**Background**

We make electric grabber arms for small inspection ROVs. Vehicle builders fit them and sell them on to search teams, ports and salvage crews. These users need a large claw that catches pipes, branches, lines and belts, then keeps hold while the crew hauls in the tether. The claw is sold separately and fits our existing arm.

**Goals**

- Take and grip round things up to 100 mm across.
- Keep a caught line or belt, from 6 mm thick, while the tether is hauled at its working load of 45 kg. The line may be slimy (friction 0.1).
- Drive each jaw with at least 4 N m when shut.
- Shut, be no wider than 100 mm. At any opening, reach no more than 150 mm ahead of the arm's flange, to stay in the camera's view.
- Weigh no more than 170 g.
- Be changed on deck with hand tools, without opening the arm.

**Constraints**

- Sea water to 300 m; rinsed after the dive.
- Arm flange: 50 mm across, swivelling. It carries a ring spigot of 20 mm outside, 16 mm inside and just under 3 mm high.
- Four M3 screws come through the flange from behind and reach 4.5 mm beyond it. They lie on a 44 mm circle, 20° either side of one diameter, at both its ends.
- Push rod: 8 mm, ending in an M6 × 8 stud. Drawn back, its shoulder stands 4.5 mm ahead of the flange. It travels up to 20 mm and drives with about 800 N. With the motor off, its screw holds up to 7 kN.
- 150 claws a year. Making cost: 300 euros each, with at most 2,000 euros of dedicated tooling.
- The maker is a general engineering firm with sheet metal, welding, machining and printing in house. It has regular suppliers of castings, forgings, mouldings, springs, heat treatment and finishes.

The designer's answer:

### What the haul asks for

The motor's 800 N is for closing the claw. The tether's 45 kg, or 440 N, is the hard case: the line tries to wedge the jaws open while the arm's locked screw holds the rod. The claw must therefore turn that pull into less than 7 kN at the rod, within 170 g.

### Tips that cross

Two jaws that meet tip to tip would open a gap as soon as they spring. Mine cross: each tip reaches 23 mm past the centre line, so a jaw must turn back nearly 12° before its tip is back at the centre line.

Jaws could cross side by side like scissors. Each would then carry its load about 3.5 mm off the middle plane, and a line could push them apart sideways. Instead, one jaw ends in a fork and the other in a single blade that passes between the prongs. The blade is 6.35 mm thick and the fork's gap 7.5 mm, which leaves 0.6 mm a side, far too little for a 6 mm line.

The gripping edges have a radius of 55.5 mm, to go round a 100 mm pipe. Shut, they leave a lens 14 mm wide, whose upper corner lies 95.5 mm ahead of the flange. A thin or soft line is hauled up into it, and I take the load there.

### The load on one jaw

The pivots sit 27.5 mm either side of the centre line and 10 mm ahead of the flange. At the corner the edges lean 29.1°, and friction of 0.1 adds 5.7°. Each jaw takes 220 N forward and 220 / tan 34.8° = 317 N outward. The moment about its pivot is 317 × 85.5 + 220 × 27.5 mm = 33 N m.

### From rod to jaws

A rack and toothed sectors are one way to turn the jaws. With all 20 mm of travel and a swing of 41°, the pitch radius is 28 mm and the tooth load 1.2 kN. A module 2 tooth, 5.6 mm wide, would see about 310 MPa, above the 276 MPa yield of 6061-T6. Coarser teeth would hold, and so would these with the steeper gripping edges asked for below, but either way teeth add cutting to three pieces. Links need three pins a jaw where a slot needs two.

I choose a crosshead on the rod, with a pin at each end running in a slot in the jaw. The slot points straight at the pivot. The pins lie 8.75 mm inboard of the pivots, and 17.3 mm of travel swings each jaw 40.7°, which opens the tips to 120 mm.

With the slot at 27.5° when shut, two limits bracket the 8.75 mm:

- Below about 7.5 mm, the haul would ask more than 7 kN of the rod.
- At about 10.1 mm, which would use the full 20 mm of travel, the slot would break out through the jaw's inner edge. As built, 2.5 mm is left there.

Shut, the pin is 9.86 mm from the pivot. The haul puts 33.1 N m / 9.86 mm = 3.36 kN on each pin, and 2 × 3.36 × cos 27.5° = 6.0 kN on the rod. The motor puts 400 / cos 27.5° = 451 N on each pin, or 4.4 N m on each jaw. Fully open this rises to 25 N m, which suits large things.

### Blocks and screws

A bare roller of 5.4 mm would press on the slot's wall with about 2,000 MPa at the line of contact and dent it. Each pin therefore carries a slide block with a flat of 3 × 5.3 mm: 3,360 / 15.9 = 211 MPa, under the 276 MPa yield for a line in the corner. A firm 12 mm line would bring 5,500 / 15.9 = 346 MPa, so this too needs the steeper gripping edges.

All four pins are one shoulder screw with a 4.15 mm shank and an M3 end. Both cheeks carry the shank, so the thread only keeps it in. Bending in the haul is about 650 MPa, an estimate still to be tested. The screws must therefore be turned from strain-hardened 316 with a yield of 690 MPa; annealed bar would bend at about a third of the haul. Even so, 6% is too little on an estimate; with the steeper edges the stress falls to about 650 × 2.2 / 3.36 = 426 MPa.

### Aluminium, cut from solid

The two jaws weigh about 90 g in aluminium. In stainless steel they would pass 250 g, so steel is out. Cast aluminium yields at about 200 MPa, below the pressure under the blocks. Even with the steeper gripping edges asked for below, the crosshead's hub would see about 285 × 3.9 / 6.0 = 185 MPa, too near that for a jerk. Forging dies would use up the tooling money at 150 claws a year. Base, crosshead and jaws are therefore milled from 6061-T6 and hard anodised 30 µm thick against sea water and wear. Screws and blocks are stainless steel.

Milling shapes the pieces. Window corners are rounded to 2.5 mm, the jaws are worked from both faces, and the slots in the base have the round floor of a 50 mm disc cutter. Bores are cut over size for the coat.

### Keeping the tips in line

Each jaw's root is a tongue 5.6 mm thick in a 5.76 mm slot through an ear of the base. After coating, 0.10 mm of play is left, or 0.15 mm at the limits. Even then the ears hold each tip within about 1.4 mm of the middle, so the tips can miss each other by 2.8 mm. Tapers inside the prongs open the fork's mouth to 13.1 mm, which takes in the round-edged blade even 3.5 mm off the middle.

### Into the arm

The crosshead's hub takes the full 8 mm rod in a socket 4 mm deep, so side loads do not hang on the thread. The M6 thread has 7.3 mm of aluminium: 6,000 / (π × 6 × 7.3) = 44 MPa of nominal shear.

The haul pulls on the rod but presses the base onto the flange, with about 5.5 kN. The four M3 screws are loaded when the motor pushes the jaws against their open stop: 800 / 4 = 200 N each.

### Assembly and service

The crosshead goes into the base first. A greased block is stuck in the forked jaw's slot, the jaw is lowered into ear and crosshead, and its two screws go in with threadlocker. The single jaw follows, its screws entering from the other face. One 2 mm key fits all four.

On deck the claw is turned onto the rod until the shoulder is tight. The flange is turned to match, and its screws are driven from behind. The claw has no motor, seal or cable.

### Check against the brief

- **100 mm objects:** met from 14 mm up: the tips open to 120 mm and close 28 mm beyond the middle of a 100 mm pipe. Things thinner than the 14 mm lens are shut in, not squeezed. There the grip is missed: the new gripping edges must narrow the lens, or the buyer must say whether shutting in will do.
- **Shutting in a 6 mm line:** met by the crossed tips and the 0.6 mm gaps.
- **45 kg haul:** missed on a slimy line. There I estimate 285 MPa where the crosshead's slot cuts the hub's blend, against 276 MPa yield, and about 275 MPa in the tongue beside the pivot. Nothing is left for a jerk. On a wet belt (friction 0.3) the pin load falls to 2.5 kN and the margin is about 1.3. Hauling on objects that hold the jaws open has not been worked out.
- **Rod held at rest, 7 kN:** met at 6.0 kN for a slimy line drawn into the corner, and barely, at 6.9 kN, for a firm round one of 6 mm; missed for a thicker one. A 12 mm round line rests lower, where the edges lean only 11.5°: 220 / tan 17.2° = 710 N outward, which makes 54 N m a jaw and 9.7 kN on the rod. These two firm lines put 3.9 and 5.5 kN on each pin, and by my estimate the screws yield at about 3.6 kN. Before release, the gripping edges must lean 45° where a hauled line comes to rest, which cures this miss and the haul's: at most 180 × 85.5 + 220 × 27.5 mm = 21 N m a jaw, so 2.2 kN on each pin and 3.9 kN on the rod. Their shape, its mass and the haul on lines that hold the jaws open are still to be worked out; the model still has the edges of 55.5 mm radius.
- **4 N m a jaw:** 4.4 N m before friction, which takes most of the margin; to be tested. If it falls short, the pins must move further inboard.
- **Width shut, 100 mm:** met, 89 mm.
- **Reach, 150 mm:** met, 134 mm at the worst opening.
- **Mass, 170 g:** met, about 152 g.
- **300 m:** met for pressure, as everything floods. Sea water is not settled: the aluminium threads are not anodised and rely on sealing compound against the stainless screws, which a long soak must prove.
- **Arm interface and change on deck:** the faces match; the change is to be tried with gloves.
- **Cost:** not costed. Milling without dies and one screw for four places serve it, but piece prices and fixtures must be worked out against the 300 and 2,000 euros before release.

Blocks of 316 could gall on the 316 screws, so they are S21800, a stainless steel that resists it. They still need grease after each rinse.

design.py (build123d, millimetres) builds the pieces and their assembly, and ends with product, the parts list, where each made piece names the folder of its shop programs. Its other words: bodies: what moves as one, the first standing still; joints: a tree, each at 0 in the pose drawn; stops: copies that meet at the end of a range; loops: pins that close a linkage; order: each copy with the way it comes from, and how far; show: about six seconds of the product at work; stands: false if it is held, hung or bolted down; mounted: what a wall, door or bench holds; hosted: borne by the machine named in part_of; part_of: the larger machine; carries: the load of its use; yearly: how many are made in a year; spec: the ratings, loads, sizes and flows of such a product; tools: tool points with their payload; tolerances: datums, sizes and fits that matter, by piece.

FILE: design.py
"""Large interlocking jaw head for the grabber of a small ROV.

The arm's push rod moves the crosshead; its two slide blocks run in radial slots and swing the jaws.
Motor, lead screw, rod, seals and the four mounting screws belong to the arm, which is sold by itself. The head runs flooded.

To fit it, the head is turned onto the rod until the rod's shoulder is tight in the hub. The arm's flange, which swivels
on its nose, is turned to match, and the screws go through it from behind, outside the arm's tube, at any opening of the jaws.
"""

from math import acos, asin, atan, cos, degrees, hypot, radians, sqrt, tan

from build123d import *


# Hard anodising covers all the aluminium but its threads, which are sealed with compound. Half of it grows outward,
# so it closes a bore or slot, and thickens a tongue, by its own thickness; the sizes here leave it out.
coat = 0.03
bored_over = coat + 0.01  # so that a bore comes out inside H8

# Linkage
pivot_x, pivot_z = 27.5, 10
pin_x = 18.75
cam_angle = 27.5  # of the slots, with the jaws shut
stroke = 17.3  # opens the tips to 120
overtravel = 0.2  # the jaws meet before the blocks reach the slots' ends
lever = pivot_x - pin_x
pin_z = pivot_z + lever * tan(radians(cam_angle))
pin_shut = lever / cos(radians(cam_angle))  # from the pivot
pin_open = hypot(lever, pin_z + stroke - pivot_z)
swing = degrees(acos(lever / pin_open)) - cam_angle

# Jaws, drawn flat: x from the head's centre line, y from the underside of the base
jaw_t = 6.35
tongue_t = 5.6
edge_r = 1
lead_in = 0.3
back_centre, back_r = Vector(-38, 45), 82.5  # outer edge
grip_centre, grip_r = Vector(-48.5, 68.5), 55.5  # gripping edge
tip_r = 4.5
root_x, root_r = 27, 6.5
sole_x, sole_z, sole_r = 20.5, 2, 19  # the underside of the tongue leaves a deep wall under the cam slot
sole_angle, toe_r = 58, 1.5
back_rim, grip_rim, rib_w = 6, 5.5, 6.3
rib_centre, rib_r = Vector(26.5, 15), 34  # underside of the rib between the windows
sill_centre, sill_r = Vector(33.5, 55.5), 30.5  # floor of the rear window
window_r = 2.5
step_top, step_level, step_angle, step_r = 36, 20.5, 34, 10  # where the tongue begins
cam_w = 5.5

# Fork
fork_t = 15.9
fork_gap = 7.5
cheek_y, cheek_angle = 77, 43  # the cheeks' rear edge, where it would cross the centre line
cheek_corner_r = 1.5
fork_floor, fork_floor_r = 10, 1.5  # ahead of that edge; it blends into the jaw's back
fork_rim = 5.5  # behind it
fork_lead_in = 1
taper_depth, taper_angle = 2.8, 20  # inside each prong's tip: it steers in a blade that comes 3.5 off the middle
taper_aim, taper_w = 30, 38  # the taper faces this far below the level, toward the blade as they meet
edge_runout, fork_runout = 1.5, 2.5  # edge cutters stop short of the cheeks and of the fork's floor

# Base
base_d, base_w, base_h = 66.5, 24, 18
floor_z = 8.5
ears_d = 53.5  # inside
throat_w, throat_r = 47.6, 3
ledge_z = 13.7  # keeps a wall round the pivot screws
ear_r = 3
boss_d, boss_blend = 32.5, 3.5
ear_gap = tongue_t + 0.16  # greased and close: the ears take the side loads, and hold each tip within 1.4 of the middle
saw_d = 50  # of the cutter that slots the ears
ear_floor_x, ear_floor_z = 21.5, 1.5  # lowest point of the slot's round floor
pilot_d, pilot_depth = 20 + bored_over, 3  # 20 H8, for the ring spigot on the arm's nose; its flange backs the underside
hub_hole = 17  # clears the blend of the crosshead's hub
mount_circle, mount_angle = 44, 20  # four blind M3 in the underside
mount_tapped, mount_drilled = 5.5, 6.3  # the screws go in 4.5 deep
bore_lead_in = 0.5

# Crosshead
cross_z, cross_h = 10.5, 9
cross_d, cross_end_w, cross_w = 47.5, 17.5, 26
nose_x, ramp_x = 9.8, 13.3
nose_r, ramp_r = 1.5, 2.5
cross_top_r, cross_foot_r = 2, 3  # of the round ends
cross_gap = tongue_t + 0.25
ridge_play, ridge_h, ridge_runout = 0.4, 1.3, 1  # the ridge under the tongues, which joins the cheeks
hub_d, hub_h, hub_blend = 13, 10, 6.35  # the wide blend leads the haul from the cheeks into the rod
rod_socket, rod_socket_depth = 8 + bored_over, 4  # 8 H8: the full 8 mm rod takes the side loads, and its shoulder seats on the floor
rod_thread, rod_pitch, rod_stud = 6, 1, 8  # M6 x 8 on the rod's end

# Shoulder screws, the same at pivots and blocks: strain-hardened bar (yield 690 MPa), set to 0.4 N m with medium threadlocker
head_d, head_chamfer, socket_af = 5.4, 0.3, 2
head_h, socket_depth, socket_drilled = 2, 1.3, 1.6
pin_d = 4.2  # H7 in jaws, blocks and cheeks; all are greased
pin_hole = pin_d + coat
shank_d, shank_l, shoulder_chamfer = pin_d - 0.05, 12, 0.1  # it lies 2.3 or more in each cheek, so the thread only keeps it in
thread_d, thread_pitch = 3, 0.5
thread_l, relief_d, relief_w = 3.7, 2.3, 1.1
head_play = 0.2  # the shoulder seats in the far cheek, so the head never draws the cheeks together
point_slope = tan(radians(31))  # of a 118 degree drill
counterbore_d = 5.8
pivot_under, drive_under = 5.5, cross_end_w / 2 - head_h  # from the middle plane to the underside of the head

# Slide blocks: each turns on its screw and lays a flat on the slot's wall
block_w, block_flat, block_t = cam_w - 0.1, 3, tongue_t - 0.1
block_chamfer = 0.1  # outside; the bore has the usual lead-in

# Limits, plus or minus and before the coat, on the widths that run in each other
tongue_limit = 0.03
width_limit = 0.02  # ear slots, cam slots and slide blocks

# Loads. The head has no latch: the motor only shuts the jaws, and the arm's self-locking screw holds them during a haul.
rod_drive = 800  # N, from the arm's motor; an estimate
haul = 440  # N, the tether's working load
line_friction = 0.1  # of a slimy line, which wedges the crossed jaws apart

far = 200  # reaches past every piece
pivot = Vector(pivot_x, pivot_z)
cam_way = Vector(-1, 0).rotate(Axis.Z, -cam_angle)
cheek_way = Vector(1, 0).rotate(Axis.Z, cheek_angle)
cheek_ahead = cheek_way.rotate(Axis.Z, 90)
cam_near, cam_far = pin_shut - block_flat / 2 - overtravel, pin_open + block_flat / 2  # centres of the slot's round ends
cam_wall = pivot + cam_way * pin_shut + cam_way.rotate(Axis.Z, 90) * cam_w / 2  # where the block bears, with the jaws shut
taper_way = Vector(-1, 0).rotate(Axis.Z, taper_aim)
taper_l = taper_depth / tan(radians(taper_angle))
saw_centre = Vector(ear_floor_x, ear_floor_z + saw_d / 2)
knee = Vector(sole_x - sole_r * tan(radians(sole_angle / 2)), sole_z)
toe = Vector(0, sole_z + knee.X * tan(radians(sole_angle)))
crotch_z = grip_centre.Y + sqrt(grip_r**2 - grip_centre.X**2)  # where the gripping edges cross
mount_places = [Vector(mount_circle / 2, 0).rotate(Axis.Z, end + side * mount_angle) for end in (0, 180) for side in (-1, 1)]
rod_seat = rod_socket_depth - hub_h  # in the crosshead, from its underside
rod_tapped = rod_stud + 1.5 * rod_pitch
ON_FLOOR = (Align.CENTER, Align.CENTER, Align.MIN)
HANGING = (Align.CENTER, Align.CENTER, Align.MAX)


def crossing(a, ra, b, rb):
    """Where two circles cross, left of the line from centre a to centre b."""
    way, apart = (b - a).normalized(), (b - a).length
    along = (ra**2 - rb**2 + apart**2) / (2 * apart)
    return a + way * along + way.rotate(Axis.Z, 90) * sqrt(ra**2 - along**2)


def toward(centre, point, r):
    return centre + (point - centre).normalized() * r


tip = crossing(grip_centre, grip_r + tip_r, back_centre, back_r - tip_r)


def jaw_outline():
    """A crescent: gripping edge, tip, back, heel, root, sole and the straight edge on which the jaws meet."""
    widest = back_centre + (back_r, 0)
    root = Vector(root_x, sole_z + root_r)
    heel_r = ((widest - root).length ** 2 - root_r**2) / (2 * (widest.X - root_x - root_r))
    heel_end = toward(widest - (heel_r, 0), root, heel_r)
    root_end = Vector(root_x, sole_z)
    throat = Vector(0, 2 * grip_centre.Y - crotch_z)
    with BuildSketch() as outline:
        with BuildLine():
            grip = RadiusArc(throat, toward(grip_centre, tip, grip_r), -grip_r)
            nose = TangentArc(grip @ 1, toward(back_centre, tip, back_r), tangent=grip % 1)
            RadiusArc(nose @ 1, widest, back_r)
            RadiusArc(widest, heel_end, heel_r)
            RadiusArc(heel_end, root_end, root_r)
            Polyline(root_end, knee, toe, throat)
        make_face()
        fillet(outline.vertices().sort_by_distance(knee)[0], sole_r)
        fillet(outline.vertices().sort_by_distance(toe)[0], toe_r)
    return outline.sketch


def step_line():
    """Where the jaw thins to its tongue."""
    slope = tan(radians(step_angle))
    overrun = 10
    with BuildLine() as line:
        FilletPolyline((-overrun, step_top + overrun * slope), ((step_top - step_level) / slope, step_level),
                       (back_centre.X + back_r + overrun, step_level), radius=step_r)
    return line.wire()


def above_step():
    step = step_line()
    with BuildSketch() as zone:
        with BuildLine():
            add(step)
            Polyline(step @ 1, (far, far), (-far, far), step @ 0)
        make_face()
    return zone.sketch


def ahead_of_cheek_edge(distance):
    with BuildSketch() as zone:
        with Locations(Location(Vector(0, cheek_y) + cheek_ahead * distance, cheek_angle)):
            Rectangle(far, far, align=(Align.CENTER, Align.MIN))
    return zone.sketch


def rear_window():
    outer_r = back_r - back_rim
    point = crossing(rib_centre, rib_r, sill_centre, sill_r)
    top = crossing(back_centre, outer_r, rib_centre, rib_r)
    foot = crossing(sill_centre, sill_r, back_centre, outer_r)
    with BuildSketch() as window:
        with BuildLine():
            RadiusArc(point, top, rib_r)
            RadiusArc(top, foot, outer_r)
            RadiusArc(foot, point, sill_r)
        make_face()
        fillet(window.vertices(), window_r)
    return window.sketch


def front_window(forked):
    outer_r, inner_r, lower_r = back_r - back_rim, grip_r + grip_rim, rib_r + rib_w
    inner = crossing(grip_centre, inner_r, rib_centre, lower_r)
    apex = crossing(grip_centre, inner_r, back_centre, outer_r)  # under the fork
    outer = crossing(back_centre, outer_r, rib_centre, lower_r)
    short_of_cheeks = ahead_of_cheek_edge(-fork_rim)
    with BuildSketch() as window:
        with BuildLine():
            RadiusArc(inner, apex, -inner_r)
            RadiusArc(apex, outer, outer_r)
            RadiusArc(outer, inner, -lower_r)
        make_face()
        if forked:
            add(short_of_cheeks, mode=Mode.SUBTRACT)
        fillet(window.vertices(), window_r)
    return window.sketch


def cam_slot():
    with BuildSketch() as slot:
        with Locations(pivot + cam_way * (cam_near + cam_far) / 2):
            SlotCenterToCenter(cam_far - cam_near, cam_w, rotation=-cam_angle)
    return slot.sketch


def cheek_outline():
    outline, ahead = jaw_outline(), ahead_of_cheek_edge(0)
    with BuildSketch() as cheek:
        add(outline)
        add(ahead, mode=Mode.INTERSECT)
        fillet(cheek.edges().filter_by(GeomType.LINE).vertices(), cheek_corner_r)
    return cheek.sketch


def fork_web():
    """What the fork's gap leaves of the outline."""
    outline, ahead = jaw_outline(), ahead_of_cheek_edge(fork_floor)
    with BuildSketch() as web:
        add(outline)
        add(ahead, mode=Mode.SUBTRACT)
        fillet(web.vertices().sort_by(Axis.Y)[-1], fork_floor_r)
    return web.sketch


def fork_mouth():
    """The section of the wedge that tapers both prongs."""
    with BuildSketch(Plane(tip + taper_way * tip_r, x_dir=taper_way, z_dir=taper_way.rotate(Axis.Z, -90))) as mouth:
        Polygon((-taper_l, -fork_gap / 2), (taper_l, -fork_gap / 2 - 2 * taper_depth),
                (taper_l, fork_gap / 2 + 2 * taper_depth), (-taper_l, fork_gap / 2), align=None)
    return mouth.sketch


def flat_edges(part, z):
    """The edges that lie z above or below the middle plane."""
    return part.edges().filter_by(lambda e: all(abs(abs((e @ t).Z) - z) < 1e-4 for t in (0, 0.5, 1)))


def rims(part, diameter):
    """The round edges of that diameter, from the lowest up."""
    return part.edges().filter_by(GeomType.CIRCLE).filter_by(lambda e: abs(2 * e.radius - diameter) < 1e-4).sort_by(Axis.Z)


def jaw_plate(forked):
    """What both jaws share: the windowed frame, and the tongue with its cam slot and pivot bore."""
    outline = jaw_outline()
    frame = outline - rear_window() - front_window(forked)
    with BuildPart() as body:
        extrude(frame, amount=jaw_t / 2, both=True)
        fillet(flat_edges(body, jaw_t / 2), edge_r)
        extrude(above_step(), amount=jaw_t, both=True, mode=Mode.INTERSECT)
    with BuildPart() as plate:
        extrude(outline, amount=tongue_t / 2, both=True)
        with Locations(pivot):
            Hole(pin_hole / 2)
        chamfer(flat_edges(plate, tongue_t / 2), lead_in)
        extrude(cam_slot(), amount=jaw_t, both=True, mode=Mode.SUBTRACT)
        extrude(above_step(), amount=jaw_t, both=True, mode=Mode.SUBTRACT)
        add(body.part)
    return plate.part


def make_single_jaw():
    return jaw_plate(forked=False)


def make_forked_jaw():
    plate, gap, mouth = jaw_plate(forked=True), jaw_outline() - fork_web(), fork_mouth()
    with BuildPart() as jaw:
        extrude(cheek_outline(), amount=fork_t / 2, both=True)
        fillet(flat_edges(jaw, fork_t / 2), edge_r)
        add(plate)
        extrude(jaw_outline() & ahead_of_cheek_edge(-edge_runout), amount=jaw_t / 2, both=True)
        extrude(ahead_of_cheek_edge(fork_floor + fork_runout), amount=fork_gap / 2, both=True, mode=Mode.SUBTRACT)
        chamfer(flat_edges(jaw, fork_gap / 2).filter_by(GeomType.CIRCLE), fork_lead_in)
        extrude(gap, amount=fork_gap / 2, both=True, mode=Mode.SUBTRACT)
        extrude(mouth, amount=taper_w / 2, both=True, mode=Mode.SUBTRACT)
    return jaw.part


def screw_bore(under, width):
    """The stepped hole for a shoulder screw, along z, with its head on the +z side of a clevis."""
    seat, sunk = under - shank_l, under - head_play
    with BuildSketch(Plane.XZ) as section:
        Polygon((0, width), (0, -width), (thread_d / 2, -width), (thread_d / 2, seat), (pin_hole / 2, seat),
                (pin_hole / 2, sunk), (counterbore_d / 2, sunk), (counterbore_d / 2, width), align=None)
    with BuildPart() as bore:
        revolve(section.sketch, Axis.Z)
    return bore.part


def screw_places(x, z):
    """The right screw enters from the front, the left one from the back."""
    return [Rot(0, 0, turn) * Pos(x, 0, z) * Rot(90, 0, 0) for turn in (0, 180)]


def base_plan(blend=boss_blend):
    with BuildSketch() as plan:
        Circle(base_d / 2)
        Rectangle(far, base_w, mode=Mode.INTERSECT)
        Circle(boss_d / 2)
        fillet(plan.vertices().filter_by_position(Axis.X, -boss_d / 2, boss_d / 2), blend)
    return plan.sketch


def ear_slot():
    with BuildSketch(Plane.XZ) as slot:
        with Locations(saw_centre):
            Circle(saw_d / 2)
            Rectangle(saw_d, saw_d, align=(Align.MIN, Align.CENTER))
    return slot.sketch


def mount_bore():
    """A blind M3 hole, from the underside."""
    core_r = (thread_d - thread_pitch) / 2
    with BuildSketch(Plane.XZ) as section:
        Polygon((0, 0), (thread_d / 2, 0), (thread_d / 2, mount_tapped), (core_r, mount_tapped), (core_r, mount_drilled),
                (0, mount_drilled + core_r * point_slope), align=None)
    with BuildPart() as bore:
        revolve(section.sketch, Axis.Z)
    return bore.part


def make_base():
    bore, mount = screw_bore(pivot_under, base_w), mount_bore()
    with BuildPart() as base:
        with BuildSketch(Plane.XZ) as section:
            Polygon((0, 0), (base_d / 2, 0), (base_d / 2, base_h), (ears_d / 2, base_h), (ears_d / 2, ledge_z), (0, ledge_z), align=None)
            fillet(section.vertices().group_by(Axis.Y)[-1], ear_r)
            fillet(section.vertices().sort_by_distance((base_d / 2, 0))[0], ear_r)
        revolve(axis=Axis.Z)
        extrude(base_plan(), amount=base_h, mode=Mode.INTERSECT)
        with BuildSketch(Plane.XZ):
            with Locations((0, floor_z)):
                RectangleRounded(throat_w, base_h, throat_r, align=(Align.CENTER, Align.MIN))
        extrude(amount=boss_d, both=True, mode=Mode.SUBTRACT)
        Cylinder(pilot_d / 2, pilot_depth, align=ON_FLOOR, mode=Mode.SUBTRACT)
        Hole(hub_hole / 2)
        chamfer([rims(base, pilot_d)[0], rims(base, hub_hole)[-1]], bore_lead_in)
        with Locations(*mount_places):
            add(mount, mode=Mode.SUBTRACT)
        for slot in (ear_slot(), mirror(ear_slot(), Plane.YZ, mode=Mode.PRIVATE)):
            extrude(slot, amount=ear_gap / 2, both=True, mode=Mode.SUBTRACT)
        with Locations(*screw_places(pivot_x, pivot_z)):
            add(bore, mode=Mode.SUBTRACT)
    return base.part


def crosshead_plan(blend=ramp_r):
    """The flanks, which run on past the round ends."""
    quarter = [(nose_x, cross_w / 2), (ramp_x, cross_end_w / 2), (cross_d / 2 + cross_top_r, cross_end_w / 2)]
    half = quarter + [(x, -y) for x, y in reversed(quarter)]
    with BuildSketch() as plan:
        Polygon(*reversed(half + [(-x, -y) for x, y in half]), align=None)
        fillet(plan.vertices().filter_by(lambda v: abs(abs(v.X) - nose_x) < 1e-4), nose_r)
        fillet(plan.vertices().filter_by(lambda v: abs(abs(v.X) - ramp_x) < 1e-4), blend)
    return plan.sketch


def ridge_corners():
    """The floor of the crosshead's slot, from its right foot beside the hub over the crest."""
    apex, slope = toe.Y - cross_z - ridge_play / cos(radians(sole_angle)), tan(radians(sole_angle))
    foot_x = hub_d / 2 + ridge_runout
    right = [(foot_x, apex - foot_x * slope), ((apex - ridge_h) / slope, ridge_h)]
    return right + [(-x, z) for x, z in reversed(right)]


def make_crosshead():
    bore = screw_bore(drive_under, cross_w)
    with BuildPart() as flanks:
        extrude(crosshead_plan(), amount=cross_h)
        fillet(flanks.edges().group_by(Axis.Z)[-1], edge_r)
    with BuildPart() as crosshead:
        Cylinder(cross_d / 2, cross_h, align=ON_FLOOR)
        fillet(crosshead.edges().sort_by(Axis.Z)[-1], cross_top_r)
        fillet(crosshead.edges().sort_by(Axis.Z)[0], cross_foot_r)
        add(flanks.part, mode=Mode.INTERSECT)
        Cylinder(hub_d / 2, hub_h, align=HANGING)
        fillet(rims(crosshead, hub_d)[-1], hub_blend)
        with Locations((0, 0, rod_seat)):
            Cylinder(rod_socket / 2, rod_socket_depth, align=HANGING, mode=Mode.SUBTRACT)
            Cylinder(rod_thread / 2, rod_tapped, align=ON_FLOOR, mode=Mode.SUBTRACT)
        chamfer(rims(crosshead, hub_d)[0], bore_lead_in)
        chamfer(rims(crosshead, rod_socket)[0], lead_in)
        with BuildSketch(Plane.XZ):
            with Locations((0, ridge_corners()[0][1])):
                Rectangle(far, far, align=(Align.CENTER, Align.MIN))
            Polygon(*ridge_corners(), align=None, mode=Mode.SUBTRACT)
        extrude(amount=cross_gap / 2, both=True, mode=Mode.SUBTRACT)
        with BuildSketch(Plane.YZ):  # lead-in for the tongues and blocks
            with Locations((0, cross_h)):
                Trapezoid(cross_gap + 2 * lead_in, lead_in, 45, rotation=180, align=(Align.CENTER, Align.MIN))
        extrude(amount=cross_d / 2, both=True, mode=Mode.SUBTRACT)
        with Locations(*screw_places(pin_x, pin_z - cross_z)):
            add(bore, mode=Mode.SUBTRACT)
    return crosshead.part


def screw_profile():
    """Radius and height from the tip to the top of the head; the underside of the head is at 0."""
    end, runout = -shank_l - thread_l, (thread_d - relief_d) / 2
    return [(relief_d / 2, end), (thread_d / 2, end + runout), (thread_d / 2, -shank_l - relief_w),
            (relief_d / 2, -shank_l - relief_w), (relief_d / 2, -shank_l),
            (shank_d / 2 - shoulder_chamfer, -shank_l), (shank_d / 2, -shank_l + shoulder_chamfer), (shank_d / 2, 0),
            (head_d / 2, 0), (head_d / 2, head_h - head_chamfer), (head_d / 2 - head_chamfer, head_h)]


def make_shoulder_screw():
    drill_point = socket_af / 2 * point_slope
    with BuildPart() as screw:
        with BuildSketch(Plane.XZ):
            Polygon((0, -shank_l - thread_l), *screw_profile(), (socket_af / 2, head_h), (socket_af / 2, head_h - socket_drilled),
                    (0, head_h - socket_drilled - drill_point), align=None)
        revolve(axis=Axis.Z)
        with BuildSketch(Plane.XY.offset(head_h)):
            RegularPolygon(socket_af / 2, 6, major_radius=False)
        extrude(amount=-socket_depth, mode=Mode.SUBTRACT)
    return screw.part


def block_outline():
    with BuildSketch() as outline:
        SlotCenterToCenter(block_flat, block_w)
    return outline.sketch


def make_slide_block():
    outline = block_outline()
    with BuildPart() as block:
        extrude(outline, amount=block_t / 2, both=True)
        chamfer(flat_edges(block, block_t / 2), block_chamfer)
        Hole(pin_d / 2)
        chamfer(rims(block, pin_d), lead_in)
    return block.part


if __name__ == "__main__":
    screw, block = make_shoulder_screw(), make_slide_block()
    pivots, pins = screw_places(pivot_x, pivot_z), screw_places(pin_x, pin_z)
    right, left = screw_places(0, 0)
    assembly = Compound(children=[
        make_base(),  # Base-1
        Pos(0, 0, cross_z) * make_crosshead(),  # Crosshead-1
        right * make_single_jaw(),  # Single jaw-1
        left * make_forked_jaw(),  # Forked jaw-1
        *[place * Pos(0, 0, pivot_under) * screw for place in pivots],  # Shoulder screw
        *[place * Pos(0, 0, drive_under) * screw for place in pins],  # Shoulder screw
        *[place * Rot(0, 0, -cam_angle) * block for place in pins],  # Slide block
    ])

ALUMINIUM = {"material": "aluminium 6061-T6", "finish": "black anodised"}
STAINLESS = {"material": "stainless steel 316", "finish": "stainless steel"}
SIDES = (("single jaw", "right block", 1), ("forked jaw", "left block", -1))

# The haul pushes each jaw outward with 317 N where the gripping edges cross; the rod then holds 6 kN
spread = haul / 2 / tan(asin((crotch_z - grip_centre.Y) / grip_r) + atan(line_friction))
rod_hold = 2 * (spread * (crotch_z - pivot_z) + haul / 2 * pivot_x) / pin_shut * cos(radians(cam_angle))


def tapped(x, z, under, width):
    shoulder = shank_l - under
    return [{"male": False, "d": thread_d, "pitch": thread_pitch, "from": [side * x, side * shoulder, z], "to": [side * x, side * width / 2, z]} for side in (1, -1)]


def jaw_steps(name, jaw, n, side):
    """Jaw n comes down into ear and crosshead; side is 1 on the right.

    Its block sticks in grease at the low end of the slot, sunk below both faces, and there the screw's tip finds its bore."""
    return [
        {"group": name, "steps": [{"put": [jaw]}, {"put": [f"Slide block-{n}"], "from": [0, -side, 0], "travel": 10}]},
        {"put": [f"@{name}"], "path": [[0, 0, 20], [side * 60, 0, 0]]},
        {"put": [f"Shoulder screw-{n}", f"Shoulder screw-{n + 2}"], "from": [0, -side, 0], "travel": 30}]


product = {
    "name": "ROV grabber, large interlocking jaw head",
    "yearly": 150,
    "part_of": "ROV grabber arm",
    "stands": False,
    "mounted": ["Base-1"],
    "pieces": {
        "Base": {"folder": "base", **ALUMINIUM, "threads": [
            *tapped(pivot_x, pivot_z, pivot_under, base_w),
            *[{"male": False, "d": thread_d, "pitch": thread_pitch, "from": [p.X, p.Y, 0], "to": [p.X, p.Y, mount_tapped]} for p in mount_places]]},
        "Crosshead": {"folder": "crosshead", **ALUMINIUM, "threads": [
            *tapped(pin_x, pin_z - cross_z, drive_under, cross_end_w),
            {"male": False, "d": rod_thread, "pitch": rod_pitch, "from": [0, 0, rod_seat], "to": [0, 0, ridge_h]}]},
        "Single jaw": {"folder": "single_jaw", **ALUMINIUM},
        "Forked jaw": {"folder": "forked_jaw", **ALUMINIUM},
        "Shoulder screw": {"folder": "shoulder_screw", **STAINLESS, "threads": [
            {"male": True, "d": thread_d, "pitch": thread_pitch, "from": [0, 0, -shank_l - relief_w], "to": [0, 0, -shank_l - thread_l]}]},
        "Slide block": {"folder": "slide_block", **STAINLESS, "material": "stainless steel S21800"},  # 316 could gall on the screws
    },
    "tolerances": {  # the widths that run in each other: each face is held from the one opposite
        "Base": {"features": [{"at": [x, ear_gap / 2, floor_z / 2], "place": width_limit} for x in (-pivot_x, pivot_x)]},
        **{jaw: {"features": [{"at": [sole_x, sole_z + root_r / 2, -tongue_t / 2], "place": tongue_limit},
                              {"at": [cam_wall.X, cam_wall.Y, 0], "place": width_limit}]} for jaw in ("Single jaw", "Forked jaw")},
        "Slide block": {"features": [{"at": [0, -block_w / 2, 0], "place": width_limit}]},
    },
    "bodies": {
        "base": ["Base-1"],
        "crosshead": ["Crosshead-1", "Shoulder screw-3", "Shoulder screw-4"],
        "single jaw": ["Single jaw-1"],
        "forked jaw": ["Forked jaw-1"],
        "right block": ["Slide block-1"],
        "left block": ["Slide block-2"],
    },
    # The head has no drive, sensor or cable of its own: the arm's rod guides, moves and holds the crosshead.
    "joints": [
        {"name": "rod", "type": "slide", "on": "base", "moves": "crosshead", "at": [0, 0, cross_z], "axis": [0, 0, 1], "range": [0, stroke], "hosted": True},
        *[{"name": jaw, "type": "hinge", "on": "base", "moves": jaw, "at": [side * pivot_x, 0, pivot_z], "axis": [0, side, 0], "range": [0, swing]}
          for jaw, block, side in SIDES],
        *[{"name": block, "type": "slide", "on": jaw, "moves": block, "at": [side * pin_x, 0, pin_z], "axis": [side * cam_way.X, 0, cam_way.Y], "range": [0, pin_open - pin_shut]}
          for jaw, block, side in SIDES],
    ],
    "loops": [{"between": [block, "crosshead"], "at": [side * pin_x, 0, pin_z], "axis": [0, 1, 0]} for jaw, block, side in SIDES],
    "stops": [
        {"joint": "rod", "at": 0, "between": ["Single jaw-1", "Forked jaw-1"]},
        {"joint": "rod", "at": stroke, "between": ["Slide block-1", "Single jaw-1"]},
        {"joint": "rod", "at": stroke, "between": ["Slide block-2", "Forked jaw-1"]},
    ],
    "order": [
        {"put": ["Base-1"]},
        {"put": ["Crosshead-1"], "from": [0, 0, 1], "travel": 25},
        *jaw_steps("forked jaw", "Forked jaw-1", 2, -1),
        *jaw_steps("single jaw", "Single jaw-1", 1, 1),
    ],
    "show": [
        {"move": {"rod": stroke}, "seconds": 3},  # open wide
        {"move": {"rod": stroke / 8}, "seconds": 2},  # close round the work until the tips cross
        {"move": {"rod": 0}, "seconds": 1.5},  # grip
    ],
    "tools": [{"on": "Single jaw-1", "at": [0, 0, crotch_z], "payload_kg": 45}],  # the tether's working load; both jaws share it
    "carries": [{"on": ["Single jaw-1", "Forked jaw-1"], "newtons": haul, "way": [0, 0, 1]}],
    "spec": {
        "grams": 152,
        "size": [90, None, 124],
        "mates": [["Crosshead-1", f"M{rod_thread}"], ["Base-1", f"PCD {mount_circle}"]],
        # The motor gives each jaw 4 N m when shut, and more as it opens
        "work": [{"drive": "rod", "by": "motor", "out": jaw, "travel": 40, "newtons": 4000, "rated": rod_drive} for jaw, block, side in SIDES],
        # The arm's rod, lead screw and thrust bearing must be rated for the load on the crosshead, with the motor off
        "loads": [{"joint": "rod", "newtons": rod_drive},
                  {"on": "Crosshead-1", "newtons": round(rod_hold, -2), "way": [0, 0, -1], "at": [0, 0, cross_z + rod_seat]},
                  *[{"on": jaw, "newtons": round(hypot(spread, haul / 2)), "way": [side * round(spread), 0, haul / 2], "at": [0, 0, crotch_z]}
                    for jaw, side in (("Single jaw-1", 1), ("Forked jaw-1", -1))]],
    },
}
